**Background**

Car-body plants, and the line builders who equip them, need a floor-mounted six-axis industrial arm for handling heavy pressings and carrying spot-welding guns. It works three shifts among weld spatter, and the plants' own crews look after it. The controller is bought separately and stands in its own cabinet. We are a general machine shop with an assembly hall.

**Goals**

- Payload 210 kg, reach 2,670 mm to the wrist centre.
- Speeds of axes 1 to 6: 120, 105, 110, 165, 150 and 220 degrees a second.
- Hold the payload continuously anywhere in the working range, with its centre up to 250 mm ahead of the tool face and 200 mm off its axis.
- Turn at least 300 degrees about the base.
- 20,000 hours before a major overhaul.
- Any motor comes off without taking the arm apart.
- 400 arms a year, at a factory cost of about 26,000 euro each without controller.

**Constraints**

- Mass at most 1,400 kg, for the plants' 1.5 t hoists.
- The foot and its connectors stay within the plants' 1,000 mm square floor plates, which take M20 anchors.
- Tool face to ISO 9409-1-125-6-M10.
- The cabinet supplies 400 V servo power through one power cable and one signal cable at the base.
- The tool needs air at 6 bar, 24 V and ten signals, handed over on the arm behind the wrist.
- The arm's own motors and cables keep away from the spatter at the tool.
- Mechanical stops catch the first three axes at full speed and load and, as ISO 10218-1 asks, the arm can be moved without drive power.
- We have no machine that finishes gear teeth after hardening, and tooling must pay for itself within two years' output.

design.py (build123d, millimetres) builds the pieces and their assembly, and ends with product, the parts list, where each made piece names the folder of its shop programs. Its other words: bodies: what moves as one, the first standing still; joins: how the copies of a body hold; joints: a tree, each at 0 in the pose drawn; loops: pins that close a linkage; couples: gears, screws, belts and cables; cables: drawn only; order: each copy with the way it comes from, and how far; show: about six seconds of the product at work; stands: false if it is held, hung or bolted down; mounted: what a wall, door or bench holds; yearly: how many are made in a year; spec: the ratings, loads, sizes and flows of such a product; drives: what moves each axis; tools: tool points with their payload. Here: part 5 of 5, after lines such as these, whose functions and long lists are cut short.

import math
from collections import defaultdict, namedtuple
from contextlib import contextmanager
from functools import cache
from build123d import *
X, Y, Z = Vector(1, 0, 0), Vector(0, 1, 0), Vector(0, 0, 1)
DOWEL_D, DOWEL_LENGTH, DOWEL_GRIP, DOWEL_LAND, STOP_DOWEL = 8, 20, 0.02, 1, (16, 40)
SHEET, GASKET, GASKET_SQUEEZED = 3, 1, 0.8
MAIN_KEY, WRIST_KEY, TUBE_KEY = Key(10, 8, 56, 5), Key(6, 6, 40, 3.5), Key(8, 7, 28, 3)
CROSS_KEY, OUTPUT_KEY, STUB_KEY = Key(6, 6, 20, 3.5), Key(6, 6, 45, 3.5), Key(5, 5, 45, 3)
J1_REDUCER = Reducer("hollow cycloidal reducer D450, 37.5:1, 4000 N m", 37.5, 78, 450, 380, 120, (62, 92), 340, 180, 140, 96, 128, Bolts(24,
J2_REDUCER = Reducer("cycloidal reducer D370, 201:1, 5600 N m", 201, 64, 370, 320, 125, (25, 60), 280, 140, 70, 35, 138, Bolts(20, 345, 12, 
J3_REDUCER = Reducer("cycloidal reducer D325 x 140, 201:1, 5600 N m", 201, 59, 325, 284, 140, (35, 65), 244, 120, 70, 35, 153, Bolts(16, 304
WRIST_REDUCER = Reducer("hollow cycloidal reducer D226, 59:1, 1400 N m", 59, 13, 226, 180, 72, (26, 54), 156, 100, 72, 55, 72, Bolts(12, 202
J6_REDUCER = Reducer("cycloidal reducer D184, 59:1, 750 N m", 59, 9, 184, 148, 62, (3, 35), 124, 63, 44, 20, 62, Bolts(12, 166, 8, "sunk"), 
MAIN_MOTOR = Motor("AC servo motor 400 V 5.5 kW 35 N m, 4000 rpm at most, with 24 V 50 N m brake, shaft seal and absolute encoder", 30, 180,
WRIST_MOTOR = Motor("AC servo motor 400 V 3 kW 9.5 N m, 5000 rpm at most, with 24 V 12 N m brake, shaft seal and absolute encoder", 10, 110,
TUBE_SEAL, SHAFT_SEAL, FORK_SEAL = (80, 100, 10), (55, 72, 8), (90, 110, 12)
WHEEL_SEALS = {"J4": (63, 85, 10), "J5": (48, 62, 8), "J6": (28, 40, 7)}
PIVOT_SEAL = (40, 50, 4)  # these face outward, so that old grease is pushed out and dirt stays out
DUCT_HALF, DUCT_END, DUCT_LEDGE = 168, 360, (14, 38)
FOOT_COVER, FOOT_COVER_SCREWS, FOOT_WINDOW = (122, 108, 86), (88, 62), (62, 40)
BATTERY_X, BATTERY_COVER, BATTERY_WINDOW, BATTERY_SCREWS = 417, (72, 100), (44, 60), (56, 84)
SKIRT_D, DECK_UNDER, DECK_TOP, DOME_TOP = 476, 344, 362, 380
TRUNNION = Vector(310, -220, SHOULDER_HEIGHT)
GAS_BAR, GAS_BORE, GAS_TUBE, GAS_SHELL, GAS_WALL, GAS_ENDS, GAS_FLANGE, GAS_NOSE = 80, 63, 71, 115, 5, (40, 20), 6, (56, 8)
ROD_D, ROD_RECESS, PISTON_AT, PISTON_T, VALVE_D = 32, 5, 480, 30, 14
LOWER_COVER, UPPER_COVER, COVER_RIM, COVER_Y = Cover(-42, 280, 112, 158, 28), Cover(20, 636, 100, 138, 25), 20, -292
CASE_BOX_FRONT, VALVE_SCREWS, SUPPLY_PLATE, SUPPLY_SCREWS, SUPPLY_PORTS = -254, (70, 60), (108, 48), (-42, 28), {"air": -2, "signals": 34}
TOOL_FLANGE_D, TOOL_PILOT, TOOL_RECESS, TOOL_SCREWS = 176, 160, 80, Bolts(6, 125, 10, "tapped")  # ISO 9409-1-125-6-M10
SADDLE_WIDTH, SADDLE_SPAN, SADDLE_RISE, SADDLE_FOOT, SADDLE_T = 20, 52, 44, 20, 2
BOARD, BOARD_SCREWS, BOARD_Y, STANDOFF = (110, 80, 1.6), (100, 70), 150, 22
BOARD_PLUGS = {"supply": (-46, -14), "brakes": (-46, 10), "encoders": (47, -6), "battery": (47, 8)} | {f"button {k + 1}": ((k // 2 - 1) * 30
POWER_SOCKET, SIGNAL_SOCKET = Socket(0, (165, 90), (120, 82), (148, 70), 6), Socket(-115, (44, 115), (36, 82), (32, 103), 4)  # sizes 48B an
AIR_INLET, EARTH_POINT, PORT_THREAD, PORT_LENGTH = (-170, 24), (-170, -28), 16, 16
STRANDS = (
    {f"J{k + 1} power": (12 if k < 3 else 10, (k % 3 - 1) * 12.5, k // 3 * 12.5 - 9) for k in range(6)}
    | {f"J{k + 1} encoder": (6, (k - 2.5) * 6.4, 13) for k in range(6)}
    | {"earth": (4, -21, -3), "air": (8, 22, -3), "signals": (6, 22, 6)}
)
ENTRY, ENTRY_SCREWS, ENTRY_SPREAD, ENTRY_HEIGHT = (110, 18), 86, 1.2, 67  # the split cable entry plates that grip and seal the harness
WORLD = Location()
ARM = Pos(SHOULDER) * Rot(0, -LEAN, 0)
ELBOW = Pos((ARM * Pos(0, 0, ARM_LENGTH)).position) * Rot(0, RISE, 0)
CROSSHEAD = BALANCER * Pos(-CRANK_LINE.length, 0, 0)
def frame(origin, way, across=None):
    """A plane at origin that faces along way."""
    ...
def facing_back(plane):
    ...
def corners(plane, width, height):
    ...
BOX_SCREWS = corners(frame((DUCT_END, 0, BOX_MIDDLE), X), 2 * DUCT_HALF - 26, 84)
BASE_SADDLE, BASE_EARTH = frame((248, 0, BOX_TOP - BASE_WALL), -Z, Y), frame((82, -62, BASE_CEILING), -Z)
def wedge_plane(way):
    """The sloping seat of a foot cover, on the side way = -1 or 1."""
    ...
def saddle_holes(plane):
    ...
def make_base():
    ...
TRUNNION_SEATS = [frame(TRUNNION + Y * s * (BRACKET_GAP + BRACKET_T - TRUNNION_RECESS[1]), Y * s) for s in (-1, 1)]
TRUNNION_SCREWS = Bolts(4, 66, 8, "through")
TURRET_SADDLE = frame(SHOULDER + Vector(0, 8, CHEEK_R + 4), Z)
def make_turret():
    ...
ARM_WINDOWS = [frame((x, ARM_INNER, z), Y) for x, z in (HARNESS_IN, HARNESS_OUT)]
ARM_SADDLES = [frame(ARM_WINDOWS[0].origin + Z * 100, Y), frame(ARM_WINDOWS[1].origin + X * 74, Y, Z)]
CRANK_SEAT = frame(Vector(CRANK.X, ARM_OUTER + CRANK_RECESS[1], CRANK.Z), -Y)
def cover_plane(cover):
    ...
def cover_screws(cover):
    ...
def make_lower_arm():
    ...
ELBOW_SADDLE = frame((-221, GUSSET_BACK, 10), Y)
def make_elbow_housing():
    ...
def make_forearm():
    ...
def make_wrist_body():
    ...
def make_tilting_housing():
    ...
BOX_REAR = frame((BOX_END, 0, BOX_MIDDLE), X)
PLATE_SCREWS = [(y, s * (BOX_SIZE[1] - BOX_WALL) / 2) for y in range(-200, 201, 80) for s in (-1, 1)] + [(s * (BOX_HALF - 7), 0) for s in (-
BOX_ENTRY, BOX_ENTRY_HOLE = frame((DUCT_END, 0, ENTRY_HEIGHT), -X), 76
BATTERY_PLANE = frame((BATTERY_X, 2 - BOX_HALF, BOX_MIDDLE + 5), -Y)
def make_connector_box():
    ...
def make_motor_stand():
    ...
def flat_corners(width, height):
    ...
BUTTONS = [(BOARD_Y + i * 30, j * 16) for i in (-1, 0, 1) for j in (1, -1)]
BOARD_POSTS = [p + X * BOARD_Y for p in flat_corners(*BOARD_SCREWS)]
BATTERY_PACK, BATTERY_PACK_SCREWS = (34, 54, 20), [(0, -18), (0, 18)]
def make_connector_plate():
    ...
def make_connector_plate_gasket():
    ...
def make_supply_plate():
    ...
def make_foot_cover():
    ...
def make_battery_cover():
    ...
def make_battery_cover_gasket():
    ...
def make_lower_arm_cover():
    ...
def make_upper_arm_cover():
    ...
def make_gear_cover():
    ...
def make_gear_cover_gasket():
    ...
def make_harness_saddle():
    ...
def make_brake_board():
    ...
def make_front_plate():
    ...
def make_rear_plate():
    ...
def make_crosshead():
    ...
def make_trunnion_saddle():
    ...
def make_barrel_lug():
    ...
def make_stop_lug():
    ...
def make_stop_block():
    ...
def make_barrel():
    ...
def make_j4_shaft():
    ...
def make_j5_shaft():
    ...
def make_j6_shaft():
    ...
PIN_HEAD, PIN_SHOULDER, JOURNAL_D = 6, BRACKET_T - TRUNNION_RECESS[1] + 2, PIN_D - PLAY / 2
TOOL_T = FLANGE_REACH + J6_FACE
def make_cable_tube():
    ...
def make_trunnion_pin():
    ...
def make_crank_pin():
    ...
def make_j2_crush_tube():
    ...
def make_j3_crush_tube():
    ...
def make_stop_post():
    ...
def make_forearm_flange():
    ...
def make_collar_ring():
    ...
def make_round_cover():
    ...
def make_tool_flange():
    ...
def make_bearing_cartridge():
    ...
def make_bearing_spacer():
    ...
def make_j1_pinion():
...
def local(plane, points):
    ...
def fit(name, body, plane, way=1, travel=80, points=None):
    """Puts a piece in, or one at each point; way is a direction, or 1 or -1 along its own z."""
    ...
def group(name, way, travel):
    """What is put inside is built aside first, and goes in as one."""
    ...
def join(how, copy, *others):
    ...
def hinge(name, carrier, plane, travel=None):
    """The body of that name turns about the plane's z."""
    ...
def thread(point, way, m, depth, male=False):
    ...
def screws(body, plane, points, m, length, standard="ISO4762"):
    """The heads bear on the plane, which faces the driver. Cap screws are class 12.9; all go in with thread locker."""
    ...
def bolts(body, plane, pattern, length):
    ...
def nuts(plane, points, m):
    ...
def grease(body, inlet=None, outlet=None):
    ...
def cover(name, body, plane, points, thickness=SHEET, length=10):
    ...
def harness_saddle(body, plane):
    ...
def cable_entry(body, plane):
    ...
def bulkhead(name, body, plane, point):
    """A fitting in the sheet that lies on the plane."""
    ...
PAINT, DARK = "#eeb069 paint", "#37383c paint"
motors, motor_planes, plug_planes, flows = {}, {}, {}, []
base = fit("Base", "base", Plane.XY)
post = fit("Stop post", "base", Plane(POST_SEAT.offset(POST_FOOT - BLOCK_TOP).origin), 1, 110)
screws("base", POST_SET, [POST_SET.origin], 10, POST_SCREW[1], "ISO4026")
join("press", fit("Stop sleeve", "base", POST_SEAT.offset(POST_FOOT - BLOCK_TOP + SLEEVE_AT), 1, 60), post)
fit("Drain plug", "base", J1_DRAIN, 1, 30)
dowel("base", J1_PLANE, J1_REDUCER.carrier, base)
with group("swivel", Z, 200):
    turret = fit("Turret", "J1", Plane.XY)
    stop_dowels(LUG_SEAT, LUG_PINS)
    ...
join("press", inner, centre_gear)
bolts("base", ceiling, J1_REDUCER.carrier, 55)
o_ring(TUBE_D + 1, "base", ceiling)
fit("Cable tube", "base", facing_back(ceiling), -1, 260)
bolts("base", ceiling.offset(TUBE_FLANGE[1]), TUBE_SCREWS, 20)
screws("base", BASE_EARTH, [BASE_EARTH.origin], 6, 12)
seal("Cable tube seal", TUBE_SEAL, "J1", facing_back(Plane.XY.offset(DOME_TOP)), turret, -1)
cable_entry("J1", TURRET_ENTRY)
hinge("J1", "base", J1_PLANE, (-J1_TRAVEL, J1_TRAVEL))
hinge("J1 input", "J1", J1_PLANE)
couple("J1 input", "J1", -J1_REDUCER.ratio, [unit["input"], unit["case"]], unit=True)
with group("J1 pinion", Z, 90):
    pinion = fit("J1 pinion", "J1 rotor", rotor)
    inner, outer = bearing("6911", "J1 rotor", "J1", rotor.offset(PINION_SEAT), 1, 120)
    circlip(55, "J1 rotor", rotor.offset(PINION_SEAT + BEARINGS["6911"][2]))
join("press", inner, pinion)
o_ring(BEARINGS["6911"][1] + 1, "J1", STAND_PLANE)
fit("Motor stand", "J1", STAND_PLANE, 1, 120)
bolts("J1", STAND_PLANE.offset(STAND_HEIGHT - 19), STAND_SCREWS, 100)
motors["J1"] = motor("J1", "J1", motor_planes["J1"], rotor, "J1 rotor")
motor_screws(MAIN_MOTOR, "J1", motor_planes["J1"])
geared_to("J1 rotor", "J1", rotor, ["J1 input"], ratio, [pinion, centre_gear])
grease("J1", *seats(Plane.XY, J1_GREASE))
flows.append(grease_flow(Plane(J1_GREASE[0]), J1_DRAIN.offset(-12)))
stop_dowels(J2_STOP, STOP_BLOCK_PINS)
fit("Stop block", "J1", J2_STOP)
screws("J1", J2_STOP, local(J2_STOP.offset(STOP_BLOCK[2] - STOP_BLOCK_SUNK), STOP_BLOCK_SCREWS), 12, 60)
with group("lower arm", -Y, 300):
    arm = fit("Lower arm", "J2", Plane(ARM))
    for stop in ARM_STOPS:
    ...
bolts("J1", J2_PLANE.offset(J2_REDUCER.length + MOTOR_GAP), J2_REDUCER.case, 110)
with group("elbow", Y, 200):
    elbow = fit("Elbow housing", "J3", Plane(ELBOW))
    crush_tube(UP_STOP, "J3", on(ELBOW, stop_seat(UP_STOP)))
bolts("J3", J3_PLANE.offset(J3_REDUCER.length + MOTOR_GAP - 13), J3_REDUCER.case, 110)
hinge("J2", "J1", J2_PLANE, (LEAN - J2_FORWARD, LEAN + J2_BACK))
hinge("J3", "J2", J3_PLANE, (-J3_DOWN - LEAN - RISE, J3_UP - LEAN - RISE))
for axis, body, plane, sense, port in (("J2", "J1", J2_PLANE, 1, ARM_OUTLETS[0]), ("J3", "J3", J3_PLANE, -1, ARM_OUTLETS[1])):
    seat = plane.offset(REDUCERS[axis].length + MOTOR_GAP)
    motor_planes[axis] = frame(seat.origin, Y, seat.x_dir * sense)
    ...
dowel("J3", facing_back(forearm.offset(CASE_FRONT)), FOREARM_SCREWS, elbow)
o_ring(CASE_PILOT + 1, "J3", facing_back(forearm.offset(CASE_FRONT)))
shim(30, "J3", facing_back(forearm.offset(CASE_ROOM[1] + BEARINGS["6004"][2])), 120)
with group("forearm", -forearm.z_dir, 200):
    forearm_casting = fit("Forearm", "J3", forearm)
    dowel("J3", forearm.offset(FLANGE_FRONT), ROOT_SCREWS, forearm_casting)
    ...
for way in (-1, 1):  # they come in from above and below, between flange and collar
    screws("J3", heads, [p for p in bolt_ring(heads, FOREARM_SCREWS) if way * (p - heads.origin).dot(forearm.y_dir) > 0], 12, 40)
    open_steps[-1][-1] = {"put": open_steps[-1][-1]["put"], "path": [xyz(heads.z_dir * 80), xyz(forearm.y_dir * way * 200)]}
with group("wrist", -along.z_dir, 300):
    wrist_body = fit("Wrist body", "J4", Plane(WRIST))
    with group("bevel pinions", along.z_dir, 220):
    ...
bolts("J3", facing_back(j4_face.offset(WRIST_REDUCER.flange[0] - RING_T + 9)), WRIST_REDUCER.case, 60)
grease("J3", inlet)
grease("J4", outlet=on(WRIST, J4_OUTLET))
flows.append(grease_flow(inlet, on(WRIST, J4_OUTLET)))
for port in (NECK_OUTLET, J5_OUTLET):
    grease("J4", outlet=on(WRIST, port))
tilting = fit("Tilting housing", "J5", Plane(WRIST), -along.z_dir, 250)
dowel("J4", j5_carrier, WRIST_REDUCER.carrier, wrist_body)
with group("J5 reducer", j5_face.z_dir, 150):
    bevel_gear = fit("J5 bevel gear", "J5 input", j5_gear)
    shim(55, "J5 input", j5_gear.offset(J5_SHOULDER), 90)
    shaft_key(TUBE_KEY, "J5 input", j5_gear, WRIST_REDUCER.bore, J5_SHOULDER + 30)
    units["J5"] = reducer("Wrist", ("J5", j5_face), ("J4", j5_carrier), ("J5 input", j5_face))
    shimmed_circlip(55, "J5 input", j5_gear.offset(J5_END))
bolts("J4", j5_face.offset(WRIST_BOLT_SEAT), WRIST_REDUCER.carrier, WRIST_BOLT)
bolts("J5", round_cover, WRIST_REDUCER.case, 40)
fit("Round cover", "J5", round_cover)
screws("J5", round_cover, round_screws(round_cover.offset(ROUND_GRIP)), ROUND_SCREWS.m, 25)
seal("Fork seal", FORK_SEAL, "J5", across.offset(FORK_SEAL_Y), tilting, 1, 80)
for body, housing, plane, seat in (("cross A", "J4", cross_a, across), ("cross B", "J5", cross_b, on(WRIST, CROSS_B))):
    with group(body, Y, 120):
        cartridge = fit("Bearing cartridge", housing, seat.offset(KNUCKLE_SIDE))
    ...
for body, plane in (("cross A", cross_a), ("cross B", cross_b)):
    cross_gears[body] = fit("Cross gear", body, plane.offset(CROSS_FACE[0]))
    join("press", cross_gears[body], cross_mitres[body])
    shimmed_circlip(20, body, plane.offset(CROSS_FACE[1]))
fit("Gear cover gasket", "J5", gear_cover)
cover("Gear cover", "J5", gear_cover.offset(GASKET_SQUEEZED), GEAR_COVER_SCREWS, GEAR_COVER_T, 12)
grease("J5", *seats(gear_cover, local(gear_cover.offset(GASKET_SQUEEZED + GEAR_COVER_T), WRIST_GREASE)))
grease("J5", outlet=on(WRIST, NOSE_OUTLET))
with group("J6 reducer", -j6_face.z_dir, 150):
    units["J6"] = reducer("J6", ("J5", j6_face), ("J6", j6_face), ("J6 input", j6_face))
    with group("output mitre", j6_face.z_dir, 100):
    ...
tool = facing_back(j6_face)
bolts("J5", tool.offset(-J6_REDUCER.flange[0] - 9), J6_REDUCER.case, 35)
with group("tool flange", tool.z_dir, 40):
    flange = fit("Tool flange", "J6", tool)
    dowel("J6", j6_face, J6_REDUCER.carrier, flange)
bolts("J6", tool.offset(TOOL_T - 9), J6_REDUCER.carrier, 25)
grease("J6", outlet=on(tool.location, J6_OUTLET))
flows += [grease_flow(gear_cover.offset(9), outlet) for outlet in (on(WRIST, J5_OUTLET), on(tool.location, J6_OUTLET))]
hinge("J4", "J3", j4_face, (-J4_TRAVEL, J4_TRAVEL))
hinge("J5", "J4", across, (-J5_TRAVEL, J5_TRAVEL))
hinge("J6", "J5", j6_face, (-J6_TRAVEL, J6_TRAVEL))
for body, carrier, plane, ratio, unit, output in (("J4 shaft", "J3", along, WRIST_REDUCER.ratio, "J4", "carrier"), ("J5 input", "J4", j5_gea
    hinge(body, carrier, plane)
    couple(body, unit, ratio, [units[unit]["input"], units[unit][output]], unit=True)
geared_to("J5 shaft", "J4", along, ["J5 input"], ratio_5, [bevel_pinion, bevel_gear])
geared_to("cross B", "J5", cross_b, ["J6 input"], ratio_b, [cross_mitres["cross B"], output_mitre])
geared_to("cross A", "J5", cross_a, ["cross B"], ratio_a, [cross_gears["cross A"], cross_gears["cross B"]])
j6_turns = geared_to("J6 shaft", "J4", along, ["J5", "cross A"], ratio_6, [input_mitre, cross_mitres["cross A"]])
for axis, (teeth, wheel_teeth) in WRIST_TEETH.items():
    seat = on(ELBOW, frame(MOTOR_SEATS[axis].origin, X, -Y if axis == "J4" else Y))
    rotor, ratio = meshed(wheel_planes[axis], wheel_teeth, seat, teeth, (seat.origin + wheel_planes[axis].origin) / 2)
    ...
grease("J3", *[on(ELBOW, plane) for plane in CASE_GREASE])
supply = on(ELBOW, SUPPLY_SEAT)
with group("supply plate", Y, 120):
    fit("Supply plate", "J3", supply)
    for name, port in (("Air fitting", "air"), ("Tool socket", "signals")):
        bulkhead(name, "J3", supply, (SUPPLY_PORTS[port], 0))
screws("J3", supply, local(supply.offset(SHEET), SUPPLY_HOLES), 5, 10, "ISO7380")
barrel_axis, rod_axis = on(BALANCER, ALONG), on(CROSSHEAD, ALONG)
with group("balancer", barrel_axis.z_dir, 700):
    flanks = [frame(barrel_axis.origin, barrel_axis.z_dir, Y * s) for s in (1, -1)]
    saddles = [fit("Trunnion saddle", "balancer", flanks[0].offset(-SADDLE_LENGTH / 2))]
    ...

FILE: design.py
for seat in TRUNNION_SEATS:
    fit("Trunnion pin", "J1", seat)
    bolts("J1", seat.offset(PIN_HEAD), TRUNNION_SCREWS, 25)
    grease("J1", seat.offset(PIN_HEAD))
crank = on(ARM, CRANK_SEAT)
fit("Crank pin", "J2", crank, 1, 140)
screws("J2", crank, [crank.offset(-7).origin], 16, 130)
hinge("balancer", "J1", frame(TRUNNION, Y))
joints.append({"name": "rods", "type": "slide", "on": "balancer", "moves": "rods", "at": xyz(rod_axis.origin), "axis": xyz(-rod_axis.z_dir), "range": [-30, 187]})

# ---------------------------------------------------------------- harness saddles, covers and the connector box
for body, plane in (("base", BASE_SADDLE), ("J1", TURRET_SADDLE), *[("J2", on(ARM, p)) for p in ARM_SADDLES], ("J3", on(ELBOW, ELBOW_SADDLE))):
    harness_saddle(body, plane)
for window in ARM_WINDOWS:
    join("glue", fit("Edge grommet", "J2", on(ARM, window), 1, 30), arm)
for name, sizes in (("Lower arm cover", LOWER_COVER), ("Upper arm cover", UPPER_COVER)):
    cover(name, "J2", on(ARM, cover_plane(sizes)), flat_corners(*cover_screws(sizes)))
for way in (-1, 1):
    cover("Foot cover", "base", wedge_plane(way), flat_corners(*FOOT_COVER_SCREWS))
with group("connector box", X, 80):
    fit("Connector box", "base", BOX_REAR)
    cable_entry("base", BOX_ENTRY)
screws("base", BOX_REAR, [p + X * 10 for p in BOX_SCREWS], 8, 25)
plate, battery = BOX_REAR.offset(GASKET_SQUEEZED), BATTERY_PLANE.offset(GASKET_SQUEEZED)
panel = plate.offset(SHEET)
board = facing_back(seats(plate, local(plate, [(BOARD_Y, 0, -STANDOFF)]))[0])
fit("Connector plate gasket", "base", BOX_REAR)
with group("connector plate", X, 100):
    fit("Connector plate", "base", plate)
    fit("Standoff", "base", facing_back(plate), 1, 40, local(plate, BOARD_POSTS))
    screws("base", panel, local(panel, BOARD_POSTS), 3, 8, "ISO7380")
    fit("Brake release button", "base", panel, 1, 40, local(panel, BUTTONS))
    fit("Button nut", "base", facing_back(plate), 1, 40, local(plate, BUTTONS))
    fit("Brake board", "base", board)
    screws("base", board, corners(board.offset(BOARD[2]), *BOARD_SCREWS), 3, 6, "ISO7380")
    for name, socket in (("Power socket", POWER_SOCKET), ("Signal socket", SIGNAL_SOCKET)):
        seat = seats(panel, local(panel, [(socket.y, 0)]))[0]
        fit(name, "base", seat)
        screws("base", seat, corners(seat.offset(4), *socket.screws), socket.m, 2 * socket.m + 4, "ISO7380")
        nuts(facing_back(plate), corners(seat.offset(-SHEET), *socket.screws), socket.m)
    bulkhead("Air fitting", "base", plate, AIR_INLET)
    screws("base", panel, local(panel, [EARTH_POINT]), 6, 12)
    nuts(facing_back(plate), local(plate, [EARTH_POINT]), 6)
screws("base", panel, local(panel, PLATE_SCREWS), 5, 12, "ISO7380")
fit("Battery cover gasket", "base", BATTERY_PLANE)
with group("battery", battery.z_dir, 60):
    fit("Battery cover", "base", battery)
    fit("Battery pack", "base", battery, -1)
    screws("base", battery, local(battery.offset(SHEET), BATTERY_PACK_SCREWS), 3, 6, "ISO7380")
screws("base", battery, corners(battery.offset(SHEET), *BATTERY_SCREWS), 5, 12, "ISO7380")


# ================================================================ cables
# Supply: the controller stands in a cabinet of its own. Its stop buttons open two contactors, which cut the drives and drop the brakes.
# 400 V three-phase from six drive stages behind the cabinet's breaker: power socket, one motor cable each, motor's power plug.
#   J1 to J3 are wound for 4000 rpm and take 24 A, 60 A at peak, on poles for 70 A; J4 to J6 take 9 A, 27 A at peak, on poles for 40 A.
#   The cores are 2.5 and 1.5 mm2, for 90 C. Like every strand of the harness, these are robot cables that bear 360 degrees of twist a metre each way.
# 24 V, 4.5 A for the spring-applied brakes: one switched output each, on two more cores of the motor cable. A 36 V suppressor across each coil lets it close at once.
# 24 V service supply, 6 A, live only while the cabinet's key is at service: power socket, brake board with its 6.3 A fuse, six release buttons, diodes into the brake cores.
# 5 V, 0.15 A and serial data for each absolute encoder: encoder input, signal socket, one encoder cable each, motor's encoder plug.
# 3.6 V, under 1 mA from the battery pack keeps the encoders' turns: brake board, signal socket, two cores of each encoder cable.
# For the tool: 24 V, 2 A and ten signals from the signal socket, and air at 6 bar from the air fitting, to the supply plate on the elbow.
# Protective earth: power socket, earth screw on the connector plate, a lead to the base and on to the lower arm, and a core of each motor cable.
# The harness's sleeve, its ties at the five saddles and the earth leads' lugs are not drawn
def route(body, link, *points):
    """(body, place, direction of the harness's width) along its way; a longer direction spreads the strands."""
    return [(body, at(link, *p[:3]), at(link, *p[3]) - link.position) if len(p) > 3 else (body, at(link, *p), None) for p in points]


def lay(d, finish, way):
    spots = [row[1] for row in way]
    aims = [((b - p).normalized() + (p - a).normalized() if a != p != b else b - a).normalized() for a, p, b in zip(spots[:1] + spots, spots, spots[1:] + spots[-1:])]
    return {"d": d, "finish": finish, "through": [[row[0], [round(v, 1) for v in row[1]], xyz(aim)] for row, aim in zip(way, aims)]}


def strand(way, name):
    """One cable of the harness."""
    _, u, v = STRANDS[name]
    for before, (body, spot, width), after in zip(way[:1] + way, way, way[1:] + way[-1:]):
        aim = (after[1] - before[1]).normalized()
        width = (width - aim * width.dot(aim)).normalized() * width.length
        yield body, spot + width * u + aim.cross(width) * v


DIAGONAL = (X + Y).normalized()
IN_BASE = route("base", WORLD, *[(DUCT_END + x, 0, ENTRY_HEIGHT, Y * ENTRY_SPREAD) for x in (18, 0, -ENTRY[1], -26)], (296, 0, 84, Y), (262, 0, 103, Y), (234, 0, 103, Y), (180, 0, 88, Y))
UP_TUBE = (
    route("base", WORLD, (110, 0, 74, Y), (38, 0, 100, Y), (4, 0, 175, Y))
    + route("J1", WORLD, *[(0, 0, DOME_TOP + z, DIAGONAL * ENTRY_SPREAD) for z in (-20, 0, ENTRY[1], 30)], (-13, 11, 434, DIAGONAL), (-54, 46, 443, DIAGONAL), (-106, 86, 450, DIAGONAL))
)
TO_TURRET = IN_BASE + UP_TUBE
TO_ARM = (
    route("J1", WORLD, (-138, 108, 510, DIAGONAL), (-146, 93, 620, X), (-160, 89, 750, X), (-225, 93, 835, X), (-272, 66, 884, X), (-280, 22, 887, X), (-280, -4, 888, X), (-278, -38, 912, X))
    + route("J2", ARM, (36, -34, 420, X), (44, -30, 560, X), (22, -48, 640, DIAGONAL), (-32, -78, 622, DIAGONAL * -1), (-50, -93, 530, -X))
)
TO_ELBOW = TO_ARM + (
    route("J2", ARM, (-50, -94, 440, -X), (-50, -108, 385, -X), (-48, -160, 335, -X), (-44, -222, 352, -X), (-38, -236, 440, -X))
    + route("J2", ARM, (-38, -212, 600, -X), (-36, -186, 690, -X), (-30, -140, 734, (-X - Z).normalized()), (0, -100, 740, -Z), (36, -93, 740, -Z), (64, -93, 740, -Z))
    + route("J2", ARM, (102, -58, 740, -Z), (106, 50, 738, -Z), (82, 170, 730, -Z), (10, 262, 748, -Z), (-80, 290, 820, (-X - Z).normalized()), (-150, 262, 910, -X))
    + route("J3", ELBOW, (-196, 176, -110, -X), (-212, 96, -72, -X), (-220, 46, -32, -X), (-221, 39, 10, -X), (-216, 66, 52, -X), (-182, 172, 56, -X))
)
BRANCHES = {  # from the harness to the power plug and to the encoder plug
    "J1": (("J1", WORLD, (-135, 140, 520), (-136, 158, 590)), ("J1", WORLD, (-120, 128, 520), (-104, 140, 690))),
    "J2": (("J1", WORLD, (-160, 170, 500), (-175, 198, 570)), ("J1", WORLD, (-170, 205, 490), (-214, 282, 570))),
    "J3": (("J3", ELBOW, (-145, 210, 86), (-112, 205, 82)), ("J3", ELBOW, (-150, 240, 80), (-85, 280, 84))),
    "J4": (("J3", ELBOW, (-117, 214, 135), (-87, 196, 208), (-73, 140, 226), (-57, -60, 229), (-27, -118, 226)), ("J3", ELBOW, (-109, 224, 135), (-63, 200, 211), (-47, 140, 226), (13, 0, 229), (65, -88, 228))),
    "J5": (("J3", ELBOW, (-102, 222, 115), (-37, 210, 185)), ("J3", ELBOW, (-87, 229, 100), (53, 194, 190))),
    "J6": (("J3", ELBOW, (-107, 176, 98), (-52, 159, 94)), ("J3", ELBOW, (-107, 188, 102), (-30, 204, 100), (52, 166, 100))),
}
SOCKET_BACK, cables = SHEET - 18, []
for k, axis in enumerate(BRANCHES):
    harness = TO_TURRET + (TO_ELBOW if k > 1 else [])
    unit = MAIN_MOTOR if k < 3 else WRIST_MOTOR
    for kind, (y, z), (body, link, *bends) in zip(("power", "encoder"), ((POWER_SOCKET.y + (k % 3 - 1) * 20, 8 - k // 3 * 20), (SIGNAL_SOCKET.y + (k % 2 - 0.5) * 14, (k // 2 - 2) * 10)), BRANCHES[axis]):
        socket = route("base", plate.location, *[(y, z, SOCKET_BACK - depth) for depth in (0, 16)])
        plug = route(body, plug_planes[axis][kind].location, *[tuple(plug_of(unit, kind)[0] + Y * lead) for lead in (12, 0)])
        cables.append(lay(STRANDS[f"{axis} {kind}"][0], "black rubber", socket + list(strand(harness, f"{axis} {kind}")) + route(body, link, *bends) + plug))

for name, finish, (y, z) in (("air", "blue plastic", AIR_INLET), ("signals", "grey rubber", (SIGNAL_SOCKET.y, 16))):
    inlet = route("base", plate.location, *[(y, z, SHEET - PORT_LENGTH - depth) for depth in (0, 16)], (y + 30, z, -56), (-20, z, -64))
    port = [(SUPPLY_PORTS[name] + out, down, SHEET - PORT_LENGTH - back) for out, down, back in ((32 - SUPPLY_PORTS[name] / 2, 200, 66), (28 - SUPPLY_PORTS[name] / 2, 80, 74), (4, 14, 56), (0, 0, 20), (0, 0, 0))]
    cables.append(lay(STRANDS[name][0], finish, inlet + list(strand(TO_TURRET + TO_ELBOW, name)) + route("J3", supply.location, *port)))


def lead(d, finish, *points):
    cables.append(lay(d, finish, [("base", point) for point in points]))


def over_board(plug, *heights):
    return local(board, [(*BOARD_PLUGS[plug], BOARD[2] + z) for z in heights])


for plug, y, z, d in (("supply", POWER_SOCKET.y + 48, 28, 4), ("brakes", POWER_SOCKET.y + 48, -28, 6), ("encoders", SIGNAL_SOCKET.y, 35, 3)):
    behind = [(x, 1.2 * z, SOCKET_BACK - 54) for x in range(y + 25, BOARD_Y + BOARD_PLUGS[plug][0] - 20, 65)]
    lead(d, "grey rubber", *local(plate, [(y, z, SOCKET_BACK), (y + 2, 1.15 * z, SOCKET_BACK - 22), *behind]), *over_board(plug, 36, 16, 9))
for k, (y, z) in enumerate(BUTTONS):
    out = math.copysign(1, z)
    lead(2, "red rubber", *local(panel, [(y, z, -19), (y, z + 10 * out, -21), (y, 42 * out, -20), (y, 49 * out, -32), (y, 43 * out, -46)]), *over_board(f"button {k + 1}", 16, 7))
for finish, off in (("red rubber", 1.25), ("black rubber", -1.25)):
    way = local(battery, [(0, 0, -BATTERY_PACK[2]), (0, 0, -36)]) + local(plate, [(-150, 30, -78), (-20, 34, -82), (80, 32, -78), (160, 30, -74)]) + over_board("battery", 30, 14, 7)
    lead(2, finish, *[point + Z * off for point in way])
EARTH_SCREW, BASE_SCREW = route("base", plate.location, (*EARTH_POINT, SHEET - 12), (EARTH_POINT[0] + 8, EARTH_POINT[1] - 4, -34)), route("base", BASE_EARTH.location, (0, 0, 6), (6, 0, 32))
cables.append(lay(4, "#9ac43a rubber", EARTH_SCREW + route("base", plate.location, (-110, -46, -44), (POWER_SOCKET.y - 54, -36, -36), (POWER_SOCKET.y - 48, -30, SOCKET_BACK))))
cables.append(lay(4, "#9ac43a rubber", EARTH_SCREW + route("base", plate.location, (-100, -36, -62)) + list(strand(IN_BASE, "earth")) + route("base", WORLD, (116, -52, 96)) + BASE_SCREW[::-1]))
ARM_EARTH = route("J2", ARM, (-22, -84, 492), tuple(saddle_holes(ARM_SADDLES[0].offset(SADDLE_T + 6))[1] + Y * 14 + Z * 6), tuple(saddle_holes(ARM_SADDLES[0].offset(SADDLE_T + 6))[1]))
cables.append(lay(4, "#9ac43a rubber", BASE_SCREW + route("base", WORLD, (72, -44, 100)) + list(strand(UP_TUBE + TO_ARM, "earth"))[1:] + ARM_EARTH))


# ================================================================ pieces
IRON, CAST_ALUMINIUM, STEEL, GEAR_STEEL, MILD_STEEL, STRUCTURAL_STEEL = "ductile iron", "aluminium A356", "steel C45", "case-hardening steel 16MnCr5", "mild steel S235", "structural steel S355"
MADE = [
    (IRON, PAINT, "Base", "Turret", "Lower arm", "Elbow housing", "Wrist body", "Tilting housing"),
    ("cast iron", PAINT, "Motor stand"),
    (CAST_ALUMINIUM, PAINT, "Forearm", "Connector box"),
    ("aluminium 6061-T6", PAINT, "Round cover"),
    ("aluminium 6061-T6", "aluminium", "Cable tube"),
    (MILD_STEEL, PAINT, "Forearm flange", "J2 crush tube", "J3 crush tube", "Barrel", "Barrel lug", "Trunnion saddle", "Front plate", "Rear plate", "Gear cover", "Connector plate", "Supply plate"),
    (MILD_STEEL, DARK, "Foot cover", "Battery cover", "Lower arm cover", "Upper arm cover"),
    (MILD_STEEL, "zinc steel", "Harness saddle"),
    (MILD_STEEL, "steel", "J5 shaft", "Bearing spacer"),
    (STRUCTURAL_STEEL, "steel", "J6 shaft"),
    (STRUCTURAL_STEEL, PAINT, "Stop post"),
    (STEEL, PAINT, "Crosshead", "Collar ring", "Stop block", "Stop lug"),
    (GEAR_STEEL, PAINT, "Trunnion pin", "Crank pin"),
    (STEEL, "blackened steel", "Tool flange"),
    (STEEL, "steel", "J4 shaft", "Bearing cartridge"),
    (GEAR_STEEL, "steel", "Centre gear", "J1 pinion", "J4 pinion", "J5 pinion", "J6 pinion", "J4 wheel", "J5 wheel", "J6 wheel", "Cross gear", "Input mitre", "Cross mitre", "Output mitre", "J5 bevel pinion", "J5 bevel gear"),
    ("rubber NBR", "black rubber", "Gear cover gasket", "Connector plate gasket", "Battery cover gasket"),
    ("FR4", "green plastic", "Brake board"),
]
GAS_SPRING = f"nitrogen gas spring for robot balancers, pulling, bore {GAS_BORE}, rod {ROD_D}, stroke 320, {GAS_BAR} bar, 18.5 kN, with charging valve"
PORT = thread(Vector(), Z, PORT_THREAD, PORT_LENGTH, male=True) | {"pitch": 1.5}
bought |= {
    "Gas spring cylinder": {"bought": GAS_SPRING, "material": STEEL, "finish": "blackened steel"},
    "Gas spring rod": {"bought": GAS_SPRING, "material": STEEL, "finish": "chrome", "threads": [thread(Z * ROD_FRONT, -Z, 16, ROD_D)]},
    "Dowel": {"bought": f"diamond dowel pin {DOWEL_D}x{DOWEL_LENGTH}, shank p6, hardened and ground", "material": STEEL, "finish": "steel"},
    "Stop dowel": {"bought": "ISO2338 {}x{}".format(*STOP_DOWEL)},
    "Needle bearing": {"bought": "needle roller bearing NK 40/30, 40x50x30", "material": "bearing steel 100Cr6", "finish": "steel"},
    "Pivot seal": {"bought": "sealing ring G 40x50x4 for needle bearings", "material": "rubber NBR", "finish": "black rubber"},
    "Buffer": {"bought": "polyurethane push-in buffer 28x6 for a 20 hole, 95 Shore A", "material": "TPU", "finish": "black rubber"},
    "Stop sleeve": {"bought": "polyurethane tube 60x40, 95 Shore A, cut to length", "material": "TPU", "finish": "black rubber"},
    "Grease nipple": {"bought": "grease nipple DIN 71412 A M8", "material": MILD_STEEL, "finish": "zinc steel", "threads": [thread(Vector(), Z, 8, 5, male=True)]},
    "Grease plug": {"bought": "headless sealing plug M8 with hexagon socket", "material": MILD_STEEL, "finish": "zinc steel", "threads": [thread(Vector(), Z, 8, 8, male=True)]},
    "Drain plug": {"bought": "headless sealing plug M16 with hexagon socket", "material": MILD_STEEL, "finish": "zinc steel", "threads": [thread(Vector(), Z, 16, 16, male=True)]},
    "Cable entry": {"bought": "split cable entry plate 110x110 with gasket and rubber inserts, strain relief, IP65", "material": "PA6", "finish": "black plastic"},
    "Edge grommet": {"bought": "edge protector strip, cut to length", "material": "rubber EPDM", "finish": "black rubber"},
    "Standoff": {"bought": "hexagon spacer M3x22, tapped at both ends", "material": MILD_STEEL, "finish": "zinc steel", "threads": [thread(Z * STANDOFF, Z, 3, 10), thread(Vector(), -Z, 3, 10)]},
    "Brake release button": {"bought": "push button switch, momentary, 24 V 2 A, IP65, bush M10x0.75", "material": "PA6", "finish": "black plastic", "threads": [thread(Vector(), Z, 10, 14, male=True) | {"pitch": 0.75}]},
    "Button nut": {"bought": "ISO4035 M10x0.75"},
    "Air fitting": {"bought": "bulkhead push-in fitting for 8 mm hose, M16x1.5, 10 bar, with seal", "material": "brass C360", "finish": "nickel", "threads": [PORT]},
    "Tool socket": {"bought": "round panel socket M16x1.5, keyed, 12 poles, 60 V 3 A, IP67", "material": "brass C360", "finish": "nickel", "threads": [PORT]},
    "Fitting nut": {"bought": "ISO4035 M16x1.5"},
    "Power socket": {"bought": "modular industrial socket size 48B, keyed, IP65, 690 V, 10 poles 70 A, 9 poles 40 A, 16 poles 16 A and earth", "material": "aluminium A380", "finish": "grey paint", "grams": 1100},
    "Signal socket": {"bought": "industrial socket size 16B, keyed, IP65, 72 poles, 250 V 10 A", "material": "aluminium A380", "finish": "grey paint", "grams": 300},
    "Battery pack": {"bought": "encoder backup battery 3.6 V, two AA lithium thionyl chloride cells in a holder, with fuse", "material": "ABS", "finish": "black plastic", "grams": 55, "threads": [thread(Vector(*p), Z, 3, 5) for p in BATTERY_PACK_SCREWS]},
}

if __name__ == "__main__":
    assembly = Compound(children=[
        *[spot * make_base() for spot in places["Base"]],  # Base
        *[spot * make_stop_post() for spot in places["Stop post"]],  # Stop post
        *[spot * make_turret() for spot in places["Turret"]],  # Turret
        *[spot * make_stop_lug() for spot in places["Stop lug"]],  # Stop lug
        *[spot * make_centre_gear() for spot in places["Centre gear"]],  # Centre gear
        *[spot * make_cable_tube() for spot in places["Cable tube"]],  # Cable tube
        *[spot * make_j1_pinion() for spot in places["J1 pinion"]],  # J1 pinion
        *[spot * make_motor_stand() for spot in places["Motor stand"]],  # Motor stand
        *[spot * make_stop_block() for spot in places["Stop block"]],  # Stop block
        *[spot * make_lower_arm() for spot in places["Lower arm"]],  # Lower arm
        *[spot * make_j2_crush_tube() for spot in places["J2 crush tube"]],  # J2 crush tube
        *[spot * make_j3_crush_tube() for spot in places["J3 crush tube"]],  # J3 crush tube
        *[spot * make_elbow_housing() for spot in places["Elbow housing"]],  # Elbow housing
        *[spot * make_forearm() for spot in places["Forearm"]],  # Forearm
        *[spot * make_forearm_flange() for spot in places["Forearm flange"]],  # Forearm flange
        *[spot * make_j4_wheel() for spot in places["J4 wheel"]],  # J4 wheel
        *[spot * make_j4_shaft() for spot in places["J4 shaft"]],  # J4 shaft
        *[spot * make_j5_wheel() for spot in places["J5 wheel"]],  # J5 wheel
        *[spot * make_j5_shaft() for spot in places["J5 shaft"]],  # J5 shaft
        *[spot * make_j6_wheel() for spot in places["J6 wheel"]],  # J6 wheel
        *[spot * make_j6_shaft() for spot in places["J6 shaft"]],  # J6 shaft
        *[spot * make_wrist_body() for spot in places["Wrist body"]],  # Wrist body
        *[spot * make_j5_bevel_pinion() for spot in places["J5 bevel pinion"]],  # J5 bevel pinion
        *[spot * make_bearing_spacer() for spot in places["Bearing spacer"]],  # Bearing spacer
        *[spot * make_input_mitre() for spot in places["Input mitre"]],  # Input mitre
        *[spot * make_collar_ring() for spot in places["Collar ring"]],  # Collar ring
        *[spot * make_tilting_housing() for spot in places["Tilting housing"]],  # Tilting housing
        *[spot * make_j5_bevel_gear() for spot in places["J5 bevel gear"]],  # J5 bevel gear
        *[spot * make_round_cover() for spot in places["Round cover"]],  # Round cover
        *[spot * make_bearing_cartridge() for spot in places["Bearing cartridge"]],  # Bearing cartridge
        *[spot * make_cross_mitre() for spot in places["Cross mitre"]],  # Cross mitre
        *[spot * make_cross_gear() for spot in places["Cross gear"]],  # Cross gear
        *[spot * make_gear_cover_gasket() for spot in places["Gear cover gasket"]],  # Gear cover gasket
        *[spot * make_gear_cover() for spot in places["Gear cover"]],  # Gear cover
        *[spot * make_output_mitre() for spot in places["Output mitre"]],  # Output mitre
        *[spot * make_tool_flange() for spot in places["Tool flange"]],  # Tool flange
        *[spot * make_j4_pinion() for spot in places["J4 pinion"]],  # J4 pinion
        *[spot * make_j5_pinion() for spot in places["J5 pinion"]],  # J5 pinion
        *[spot * make_j6_pinion() for spot in places["J6 pinion"]],  # J6 pinion
        *[spot * make_supply_plate() for spot in places["Supply plate"]],  # Supply plate
        *[spot * make_trunnion_saddle() for spot in places["Trunnion saddle"]],  # Trunnion saddle
        *[spot * make_barrel() for spot in places["Barrel"]],  # Barrel
        *[spot * make_barrel_lug() for spot in places["Barrel lug"]],  # Barrel lug
        *[spot * make_front_plate() for spot in places["Front plate"]],  # Front plate
        *[spot * make_crosshead() for spot in places["Crosshead"]],  # Crosshead
        *[spot * make_rear_plate() for spot in places["Rear plate"]],  # Rear plate
        *[spot * make_trunnion_pin() for spot in places["Trunnion pin"]],  # Trunnion pin
        *[spot * make_crank_pin() for spot in places["Crank pin"]],  # Crank pin
        *[spot * make_harness_saddle() for spot in places["Harness saddle"]],  # Harness saddle
        *[spot * make_lower_arm_cover() for spot in places["Lower arm cover"]],  # Lower arm cover
        *[spot * make_upper_arm_cover() for spot in places["Upper arm cover"]],  # Upper arm cover
        *[spot * make_foot_cover() for spot in places["Foot cover"]],  # Foot cover
        *[spot * make_connector_box() for spot in places["Connector box"]],  # Connector box
        *[spot * make_connector_plate_gasket() for spot in places["Connector plate gasket"]],  # Connector plate gasket
        *[spot * make_connector_plate() for spot in places["Connector plate"]],  # Connector plate
        *[spot * make_brake_board() for spot in places["Brake board"]],  # Brake board
        *[spot * make_battery_cover_gasket() for spot in places["Battery cover gasket"]],  # Battery cover gasket
        *[spot * make_battery_cover() for spot in places["Battery cover"]],  # Battery cover
        *[spot * make_air_fitting() for spot in places["Air fitting"]],  # Air fitting
        *[spot * make_battery_pack() for spot in places["Battery pack"]],  # Battery pack
        *[spot * make_bearing_part("6004", "cage") for spot in places["Bearing 6004 cage"]],  # Bearing 6004 cage
        *[spot * make_bearing_part("6004", "inner ring") for spot in places["Bearing 6004 inner ring"]],  # Bearing 6004 inner ring
        *[spot * make_bearing_part("6004", "outer ring") for spot in places["Bearing 6004 outer ring"]],  # Bearing 6004 outer ring
        *[spot * make_bearing_part("6013", "cage") for spot in places["Bearing 6013 cage"]],  # Bearing 6013 cage
        *[spot * make_bearing_part("6013", "inner ring") for spot in places["Bearing 6013 inner ring"]],  # Bearing 6013 inner ring
        *[spot * make_bearing_part("6013", "outer ring") for spot in places["Bearing 6013 outer ring"]],  # Bearing 6013 outer ring
        *[spot * make_bearing_part("6805", "cage") for spot in places["Bearing 6805 cage"]],  # Bearing 6805 cage
        *[spot * make_bearing_part("6805", "inner ring") for spot in places["Bearing 6805 inner ring"]],  # Bearing 6805 inner ring
        *[spot * make_bearing_part("6805", "outer ring") for spot in places["Bearing 6805 outer ring"]],  # Bearing 6805 outer ring
        *[spot * make_bearing_part("6806", "cage") for spot in places["Bearing 6806 cage"]],  # Bearing 6806 cage
        *[spot * make_bearing_part("6806", "inner ring") for spot in places["Bearing 6806 inner ring"]],  # Bearing 6806 inner ring
        *[spot * make_bearing_part("6806", "outer ring") for spot in places["Bearing 6806 outer ring"]],  # Bearing 6806 outer ring
        *[spot * make_bearing_part("6819", "cage") for spot in places["Bearing 6819 cage"]],  # Bearing 6819 cage
        *[spot * make_bearing_part("6819", "inner ring") for spot in places["Bearing 6819 inner ring"]],  # Bearing 6819 inner ring
        *[spot * make_bearing_part("6819", "outer ring") for spot in places["Bearing 6819 outer ring"]],  # Bearing 6819 outer ring
        *[spot * make_bearing_part("6820", "cage") for spot in places["Bearing 6820 cage"]],  # Bearing 6820 cage
        *[spot * make_bearing_part("6820", "inner ring") for spot in places["Bearing 6820 inner ring"]],  # Bearing 6820 inner ring
        *[spot * make_bearing_part("6820", "outer ring") for spot in places["Bearing 6820 outer ring"]],  # Bearing 6820 outer ring
        *[spot * make_bearing_part("6901", "cage") for spot in places["Bearing 6901 cage"]],  # Bearing 6901 cage
        *[spot * make_bearing_part("6901", "inner ring") for spot in places["Bearing 6901 inner ring"]],  # Bearing 6901 inner ring
        *[spot * make_bearing_part("6901", "outer ring") for spot in places["Bearing 6901 outer ring"]],  # Bearing 6901 outer ring
        *[spot * make_bearing_part("6910", "cage") for spot in places["Bearing 6910 cage"]],  # Bearing 6910 cage
        *[spot * make_bearing_part("6910", "inner ring") for spot in places["Bearing 6910 inner ring"]],  # Bearing 6910 inner ring
        *[spot * make_bearing_part("6910", "outer ring") for spot in places["Bearing 6910 outer ring"]],  # Bearing 6910 outer ring
        *[spot * make_bearing_part("6911", "cage") for spot in places["Bearing 6911 cage"]],  # Bearing 6911 cage
        *[spot * make_bearing_part("6911", "inner ring") for spot in places["Bearing 6911 inner ring"]],  # Bearing 6911 inner ring
        *[spot * make_bearing_part("6911", "outer ring") for spot in places["Bearing 6911 outer ring"]],  # Bearing 6911 outer ring
        *[spot * make_push_button() for spot in places["Brake release button"]],  # Brake release button
        *[spot * make_buffer() for spot in places["Buffer"]],  # Buffer
        *[spot * make_thin_nut(10) for spot in places["Button nut"]],  # Button nut
        *[spot * make_screw("ISO7380", 3, 6) for spot in places["Button screw M3x6"]],  # Button screw M3x6
        *[spot * make_screw("ISO7380", 3, 8) for spot in places["Button screw M3x8"]],  # Button screw M3x8
        *[spot * make_screw("ISO7380", 4, 12) for spot in places["Button screw M4x12"]],  # Button screw M4x12
        *[spot * make_screw("ISO7380", 5, 10) for spot in places["Button screw M5x10"]],  # Button screw M5x10
        *[spot * make_screw("ISO7380", 5, 12) for spot in places["Button screw M5x12"]],  # Button screw M5x12
        *[spot * make_screw("ISO7380", 5, 25) for spot in places["Button screw M5x25"]],  # Button screw M5x25
        *[spot * make_screw("ISO7380", 6, 16) for spot in places["Button screw M6x16"]],  # Button screw M6x16
        *[spot * make_cable_entry() for spot in places["Cable entry"]],  # Cable entry
        *[spot * make_lip_seal(*TUBE_SEAL) for spot in places["Cable tube seal"]],  # Cable tube seal
        *[spot * make_screw("ISO4762", 6, 12) for spot in places["Cap screw M6x12"]],  # Cap screw M6x12
        *[spot * make_screw("ISO4762", 6, 20) for spot in places["Cap screw M6x20"]],  # Cap screw M6x20
        *[spot * make_screw("ISO4762", 6, 25) for spot in places["Cap screw M6x25"]],  # Cap screw M6x25
        *[spot * make_screw("ISO4762", 6, 40) for spot in places["Cap screw M6x40"]],  # Cap screw M6x40
        *[spot * make_screw("ISO4762", 8, 16) for spot in places["Cap screw M8x16"]],  # Cap screw M8x16
        *[spot * make_screw("ISO4762", 8, 20) for spot in places["Cap screw M8x20"]],  # Cap screw M8x20
        *[spot * make_screw("ISO4762", 8, 25) for spot in places["Cap screw M8x25"]],  # Cap screw M8x25
        *[spot * make_screw("ISO4762", 8, 35) for spot in places["Cap screw M8x35"]],  # Cap screw M8x35
        *[spot * make_screw("ISO4762", 8, 40) for spot in places["Cap screw M8x40"]],  # Cap screw M8x40
        *[spot * make_screw("ISO4762", 8, 60) for spot in places["Cap screw M8x60"]],  # Cap screw M8x60
        *[spot * make_screw("ISO4762", 8, 100) for spot in places["Cap screw M8x100"]],  # Cap screw M8x100
        *[spot * make_screw("ISO4762", 10, 60) for spot in places["Cap screw M10x60"]],  # Cap screw M10x60
        *[spot * make_screw("ISO4762", 12, 30) for spot in places["Cap screw M12x30"]],  # Cap screw M12x30
        *[spot * make_screw("ISO4762", 12, 40) for spot in places["Cap screw M12x40"]],  # Cap screw M12x40
        *[spot * make_screw("ISO4762", 12, 50) for spot in places["Cap screw M12x50"]],  # Cap screw M12x50
        *[spot * make_screw("ISO4762", 12, 60) for spot in places["Cap screw M12x60"]],  # Cap screw M12x60
        *[spot * make_screw("ISO4762", 12, 110) for spot in places["Cap screw M12x110"]],  # Cap screw M12x110
        *[spot * make_screw("ISO4762", 16, 40) for spot in places["Cap screw M16x40"]],  # Cap screw M16x40
        *[spot * make_screw("ISO4762", 16, 45) for spot in places["Cap screw M16x45"]],  # Cap screw M16x45
        *[spot * make_screw("ISO4762", 16, 50) for spot in places["Cap screw M16x50"]],  # Cap screw M16x50
        *[spot * make_screw("ISO4762", 16, 55) for spot in places["Cap screw M16x55"]],  # Cap screw M16x55
        *[spot * make_screw("ISO4762", 16, 120) for spot in places["Cap screw M16x120"]],  # Cap screw M16x120
        *[spot * make_screw("ISO4762", 16, 130) for spot in places["Cap screw M16x130"]],  # Cap screw M16x130
        *[spot * make_circlip(20) for spot in places["Circlip 20"]],  # Circlip 20
        *[spot * make_circlip(25) for spot in places["Circlip 25"]],  # Circlip 25
        *[spot * make_circlip(55) for spot in places["Circlip 55"]],  # Circlip 55
        *[spot * make_diamond_pin() for spot in places["Dowel"]],  # Dowel
        *[spot * make_grease_plug(16) for spot in places["Drain plug"]],  # Drain plug
        *[spot * make_edge_grommet() for spot in places["Edge grommet"]],  # Edge grommet
        *[spot * make_thin_nut(PORT_THREAD) for spot in places["Fitting nut"]],  # Fitting nut
        *[spot * make_lip_seal(*FORK_SEAL) for spot in places["Fork seal"]],  # Fork seal
        *[spot * make_gas_spring_cylinder() for spot in places["Gas spring cylinder"]],  # Gas spring cylinder
        *[spot * make_gas_spring_rod() for spot in places["Gas spring rod"]],  # Gas spring rod
        *[spot * make_grease_nipple() for spot in places["Grease nipple"]],  # Grease nipple
        *[spot * make_grease_plug(8) for spot in places["Grease plug"]],  # Grease plug
        *[spot * make_reducer_part(J1_REDUCER, "O-ring") for spot in places["J1 reducer O-ring"]],  # J1 reducer O-ring
        *[spot * make_reducer_part(J1_REDUCER, "carrier") for spot in places["J1 reducer carrier"]],  # J1 reducer carrier
        *[spot * make_reducer_part(J1_REDUCER, "case") for spot in places["J1 reducer case"]],  # J1 reducer case
        *[spot * make_reducer_part(J1_REDUCER, "face O-ring") for spot in places["J1 reducer face O-ring"]],  # J1 reducer face O-ring
        *[spot * make_reducer_part(J1_REDUCER, "input") for spot in places["J1 reducer input"]],  # J1 reducer input
        *[spot * make_reducer_part(J1_REDUCER, "lip seal") for spot in places["J1 reducer lip seal"]],  # J1 reducer lip seal
        *[spot * make_reducer_part(J1_REDUCER, "main bearing") for spot in places["J1 reducer main bearing"]],  # J1 reducer main bearing
        *[spot * make_reducer_part(J2_REDUCER, "O-ring") for spot in places["J2 reducer O-ring"]],  # J2 reducer O-ring
        *[spot * make_reducer_part(J2_REDUCER, "carrier") for spot in places["J2 reducer carrier"]],  # J2 reducer carrier
        *[spot * make_reducer_part(J2_REDUCER, "case") for spot in places["J2 reducer case"]],  # J2 reducer case
        *[spot * make_reducer_part(J2_REDUCER, "face O-ring") for spot in places["J2 reducer face O-ring"]],  # J2 reducer face O-ring
        *[spot * make_reducer_part(J2_REDUCER, "input") for spot in places["J2 reducer input"]],  # J2 reducer input
        *[spot * make_reducer_part(J2_REDUCER, "lip seal") for spot in places["J2 reducer lip seal"]],  # J2 reducer lip seal
        *[spot * make_reducer_part(J2_REDUCER, "main bearing") for spot in places["J2 reducer main bearing"]],  # J2 reducer main bearing
        *[spot * make_reducer_part(J3_REDUCER, "O-ring") for spot in places["J3 reducer O-ring"]],  # J3 reducer O-ring
        *[spot * make_reducer_part(J3_REDUCER, "carrier") for spot in places["J3 reducer carrier"]],  # J3 reducer carrier
        *[spot * make_reducer_part(J3_REDUCER, "case") for spot in places["J3 reducer case"]],  # J3 reducer case
        *[spot * make_reducer_part(J3_REDUCER, "face O-ring") for spot in places["J3 reducer face O-ring"]],  # J3 reducer face O-ring
        *[spot * make_reducer_part(J3_REDUCER, "input") for spot in places["J3 reducer input"]],  # J3 reducer input
        *[spot * make_reducer_part(J3_REDUCER, "lip seal") for spot in places["J3 reducer lip seal"]],  # J3 reducer lip seal
        *[spot * make_reducer_part(J3_REDUCER, "main bearing") for spot in places["J3 reducer main bearing"]],  # J3 reducer main bearing
        *[spot * make_lip_seal(*SHAFT_SEAL) for spot in places["J4 shaft seal"]],  # J4 shaft seal
        *[spot * make_lip_seal(*WHEEL_SEALS["J4"]) for spot in places["J4 wheel seal"]],  # J4 wheel seal
        *[spot * make_lip_seal(*WHEEL_SEALS["J5"]) for spot in places["J5 wheel seal"]],  # J5 wheel seal
        *[spot * make_lip_seal(*WHEEL_SEALS["J6"]) for spot in places["J6 wheel seal"]],  # J6 wheel seal
        *[spot * make_reducer_part(J6_REDUCER, "O-ring") for spot in places["J6 reducer O-ring"]],  # J6 reducer O-ring
        *[spot * make_reducer_part(J6_REDUCER, "carrier") for spot in places["J6 reducer carrier"]],  # J6 reducer carrier
        *[spot * make_reducer_part(J6_REDUCER, "case") for spot in places["J6 reducer case"]],  # J6 reducer case
        *[spot * make_reducer_part(J6_REDUCER, "face O-ring") for spot in places["J6 reducer face O-ring"]],  # J6 reducer face O-ring
        *[spot * make_reducer_part(J6_REDUCER, "input") for spot in places["J6 reducer input"]],  # J6 reducer input
        *[spot * make_reducer_part(J6_REDUCER, "lip seal") for spot in places["J6 reducer lip seal"]],  # J6 reducer lip seal
        *[spot * make_reducer_part(J6_REDUCER, "main bearing") for spot in places["J6 reducer main bearing"]],  # J6 reducer main bearing
        *[spot * make_key(STUB_KEY) for spot in places["Key 5x5x45"]],  # Key 5x5x45
        *[spot * make_key(CROSS_KEY) for spot in places["Key 6x6x20"]],  # Key 6x6x20
        *[spot * make_key(OUTPUT_KEY) for spot in places["Key 6x6x45"]],  # Key 6x6x45
        *[spot * make_key(TUBE_KEY) for spot in places["Key 8x7x28"]],  # Key 8x7x28
        *[spot * make_motor_part(MAIN_MOTOR, "O-ring") for spot in places["Main motor O-ring"]],  # Main motor O-ring
        *[spot * make_motor_part(MAIN_MOTOR, "bearing") for spot in places["Main motor bearing"]],  # Main motor bearing
        *[spot * make_motor_part(MAIN_MOTOR, "brake") for spot in places["Main motor brake"]],  # Main motor brake
        *[spot * make_motor_part(MAIN_MOTOR, "encoder") for spot in places["Main motor encoder"]],  # Main motor encoder
        *[spot * make_motor_part(MAIN_MOTOR, "encoder plug") for spot in places["Main motor encoder plug"]],  # Main motor encoder plug
        *[spot * make_motor_part(MAIN_MOTOR, "frame") for spot in places["Main motor frame"]],  # Main motor frame
        *[spot * make_motor_part(MAIN_MOTOR, "power plug") for spot in places["Main motor power plug"]],  # Main motor power plug
        *[spot * make_motor_part(MAIN_MOTOR, "rotor") for spot in places["Main motor rotor"]],  # Main motor rotor
        *[spot * make_motor_part(MAIN_MOTOR, "stator") for spot in places["Main motor stator"]],  # Main motor stator
        *[spot * make_needle_bearing() for spot in places["Needle bearing"]],  # Needle bearing
        *[spot * make_nut(4) for spot in places["Nut M4"]],  # Nut M4
        *[spot * make_nut(6) for spot in places["Nut M6"]],  # Nut M6
        *[spot * make_o_ring(81) for spot in places["O-ring 81"]],  # O-ring 81
        *[spot * make_o_ring(191) for spot in places["O-ring 191"]],  # O-ring 191
        *[spot * make_lip_seal(*PIVOT_SEAL) for spot in places["Pivot seal"]],  # Pivot seal
        *[spot * make_socket(POWER_SOCKET) for spot in places["Power socket"]],  # Power socket
        *[spot * make_screw("ISO4026", 6, 8) for spot in places["Set screw M6x8"]],  # Set screw M6x8

        *[spot * make_screw("ISO4026", 10, 16) for spot in places["Set screw M10x16"]],  # Set screw M10x16
        *[spot * make_shim(20) for spot in places["Shim 20"]],  # Shim 20
        *[spot * make_shim(25) for spot in places["Shim 25"]],  # Shim 25
        *[spot * make_shim(30) for spot in places["Shim 30"]],  # Shim 30
        *[spot * make_shim(55) for spot in places["Shim 55"]],  # Shim 55
        *[spot * make_socket(SIGNAL_SOCKET) for spot in places["Signal socket"]],  # Signal socket
        *[spot * make_standoff() for spot in places["Standoff"]],  # Standoff
        *[spot * make_dowel(*STOP_DOWEL) for spot in places["Stop dowel"]],  # Stop dowel
        *[spot * make_stop_sleeve() for spot in places["Stop sleeve"]],  # Stop sleeve
        *[spot * make_tool_socket() for spot in places["Tool socket"]],  # Tool socket
        *[spot * make_motor_part(WRIST_MOTOR, "O-ring") for spot in places["Wrist motor O-ring"]],  # Wrist motor O-ring
        *[spot * make_motor_part(WRIST_MOTOR, "bearing") for spot in places["Wrist motor bearing"]],  # Wrist motor bearing
        *[spot * make_motor_part(WRIST_MOTOR, "brake") for spot in places["Wrist motor brake"]],  # Wrist motor brake
        *[spot * make_motor_part(WRIST_MOTOR, "encoder") for spot in places["Wrist motor encoder"]],  # Wrist motor encoder
        *[spot * make_motor_part(WRIST_MOTOR, "encoder plug") for spot in places["Wrist motor encoder plug"]],  # Wrist motor encoder plug
        *[spot * make_motor_part(WRIST_MOTOR, "frame") for spot in places["Wrist motor frame"]],  # Wrist motor frame
        *[spot * make_motor_part(WRIST_MOTOR, "power plug") for spot in places["Wrist motor power plug"]],  # Wrist motor power plug
        *[spot * make_motor_part(WRIST_MOTOR, "rotor") for spot in places["Wrist motor rotor"]],  # Wrist motor rotor
        *[spot * make_motor_part(WRIST_MOTOR, "stator") for spot in places["Wrist motor stator"]],  # Wrist motor stator
        *[spot * make_reducer_part(WRIST_REDUCER, "O-ring") for spot in places["Wrist reducer O-ring"]],  # Wrist reducer O-ring
        *[spot * make_reducer_part(WRIST_REDUCER, "carrier") for spot in places["Wrist reducer carrier"]],  # Wrist reducer carrier
        *[spot * make_reducer_part(WRIST_REDUCER, "case") for spot in places["Wrist reducer case"]],  # Wrist reducer case
        *[spot * make_reducer_part(WRIST_REDUCER, "face O-ring") for spot in places["Wrist reducer face O-ring"]],  # Wrist reducer face O-ring
        *[spot * make_reducer_part(WRIST_REDUCER, "input") for spot in places["Wrist reducer input"]],  # Wrist reducer input
        *[spot * make_reducer_part(WRIST_REDUCER, "lip seal") for spot in places["Wrist reducer lip seal"]],  # Wrist reducer lip seal
        *[spot * make_reducer_part(WRIST_REDUCER, "main bearing") for spot in places["Wrist reducer main bearing"]],  # Wrist reducer main bearing
    ])

# J3 holds 4850 N m at most with 210 kg on the flange, and 5450 with the load's centre 300 further out. J2 carries what the balancer leaves: 4750 and 5350
# at most while the wrist is in front of the elbow. Both are within their rated torque, which is 35 N m x 201 x 0.8. Only with the arm leaning back and the
# forearm turned over backward does J2 see up to 6650 and 7150: under its peak and its brake's torque, for passing through and not for dwelling.
DRIVES = {"J1": (4000, 10000, 120), "J2": (5600, 14000, 105), "J3": (5600, 12250, 110), "J4": (1340, 3300, 165), "J5": (1330, 3300, 150), "J6": (720, 1800, 220)}  # N m rated and peak, degrees a second
product = {
    "name": "Six-axis industrial robot",
    "yearly": 400,
    "pieces": {name: {"folder": name.lower().replace(" ", "_"), "material": material, "finish": finish} for material, finish, *names in MADE for name in names} | bought,
    "bodies": dict(bodies),
    "joins": joins,
    "joints": joints,
    "loops": [{"between": ["rods", "J2"], "at": xyz(CROSSHEAD.position), "axis": xyz(Y)}],
    "couples": couples,
    "drives": [
        {"joint": axis, "by": [motors[axis]["stator"], motors[axis]["rotor"]], "rated": rated, "peak": peak, "speed": speed, "brake": True} | ({"with": {"J5": "J4", "J6": "J5"}[axis]} if axis in ("J5", "J6") else {})
        for axis, (rated, peak, speed) in DRIVES.items()
    ],
    "tools": [{"on": flange, "at": xyz(tool.offset(TOOL_T).origin), "payload_kg": 210}],
    "cables": cables,
    "order": open_steps[0],
    "show": [
        {"move": {"J1": -50, "J2": -35, "J3": -5, "J5": -55}, "seconds": 1.3},
        {"move": {"J2": -5, "J3": 10, "J5": -90, "J6": 90}, "seconds": 0.8},
        {"move": {"J1": 125, "J4": 90, "J5": -45, "J6": -90}, "seconds": 1.7},
        {"move": {"J2": -45, "J3": 20, "J4": 0, "J5": -70, "J6": 0}, "seconds": 1},
        {"move": {"J1": 0, "J2": 0, "J3": 0, "J5": 0}, "seconds": 1.4},
    ],
    "stands": False,
    "mounted": [base],
    "spec": {"grams": 1110000, "flows": flows, "mates": [[flange, f"PCD {TOOL_SCREWS.circle}"]]},
}
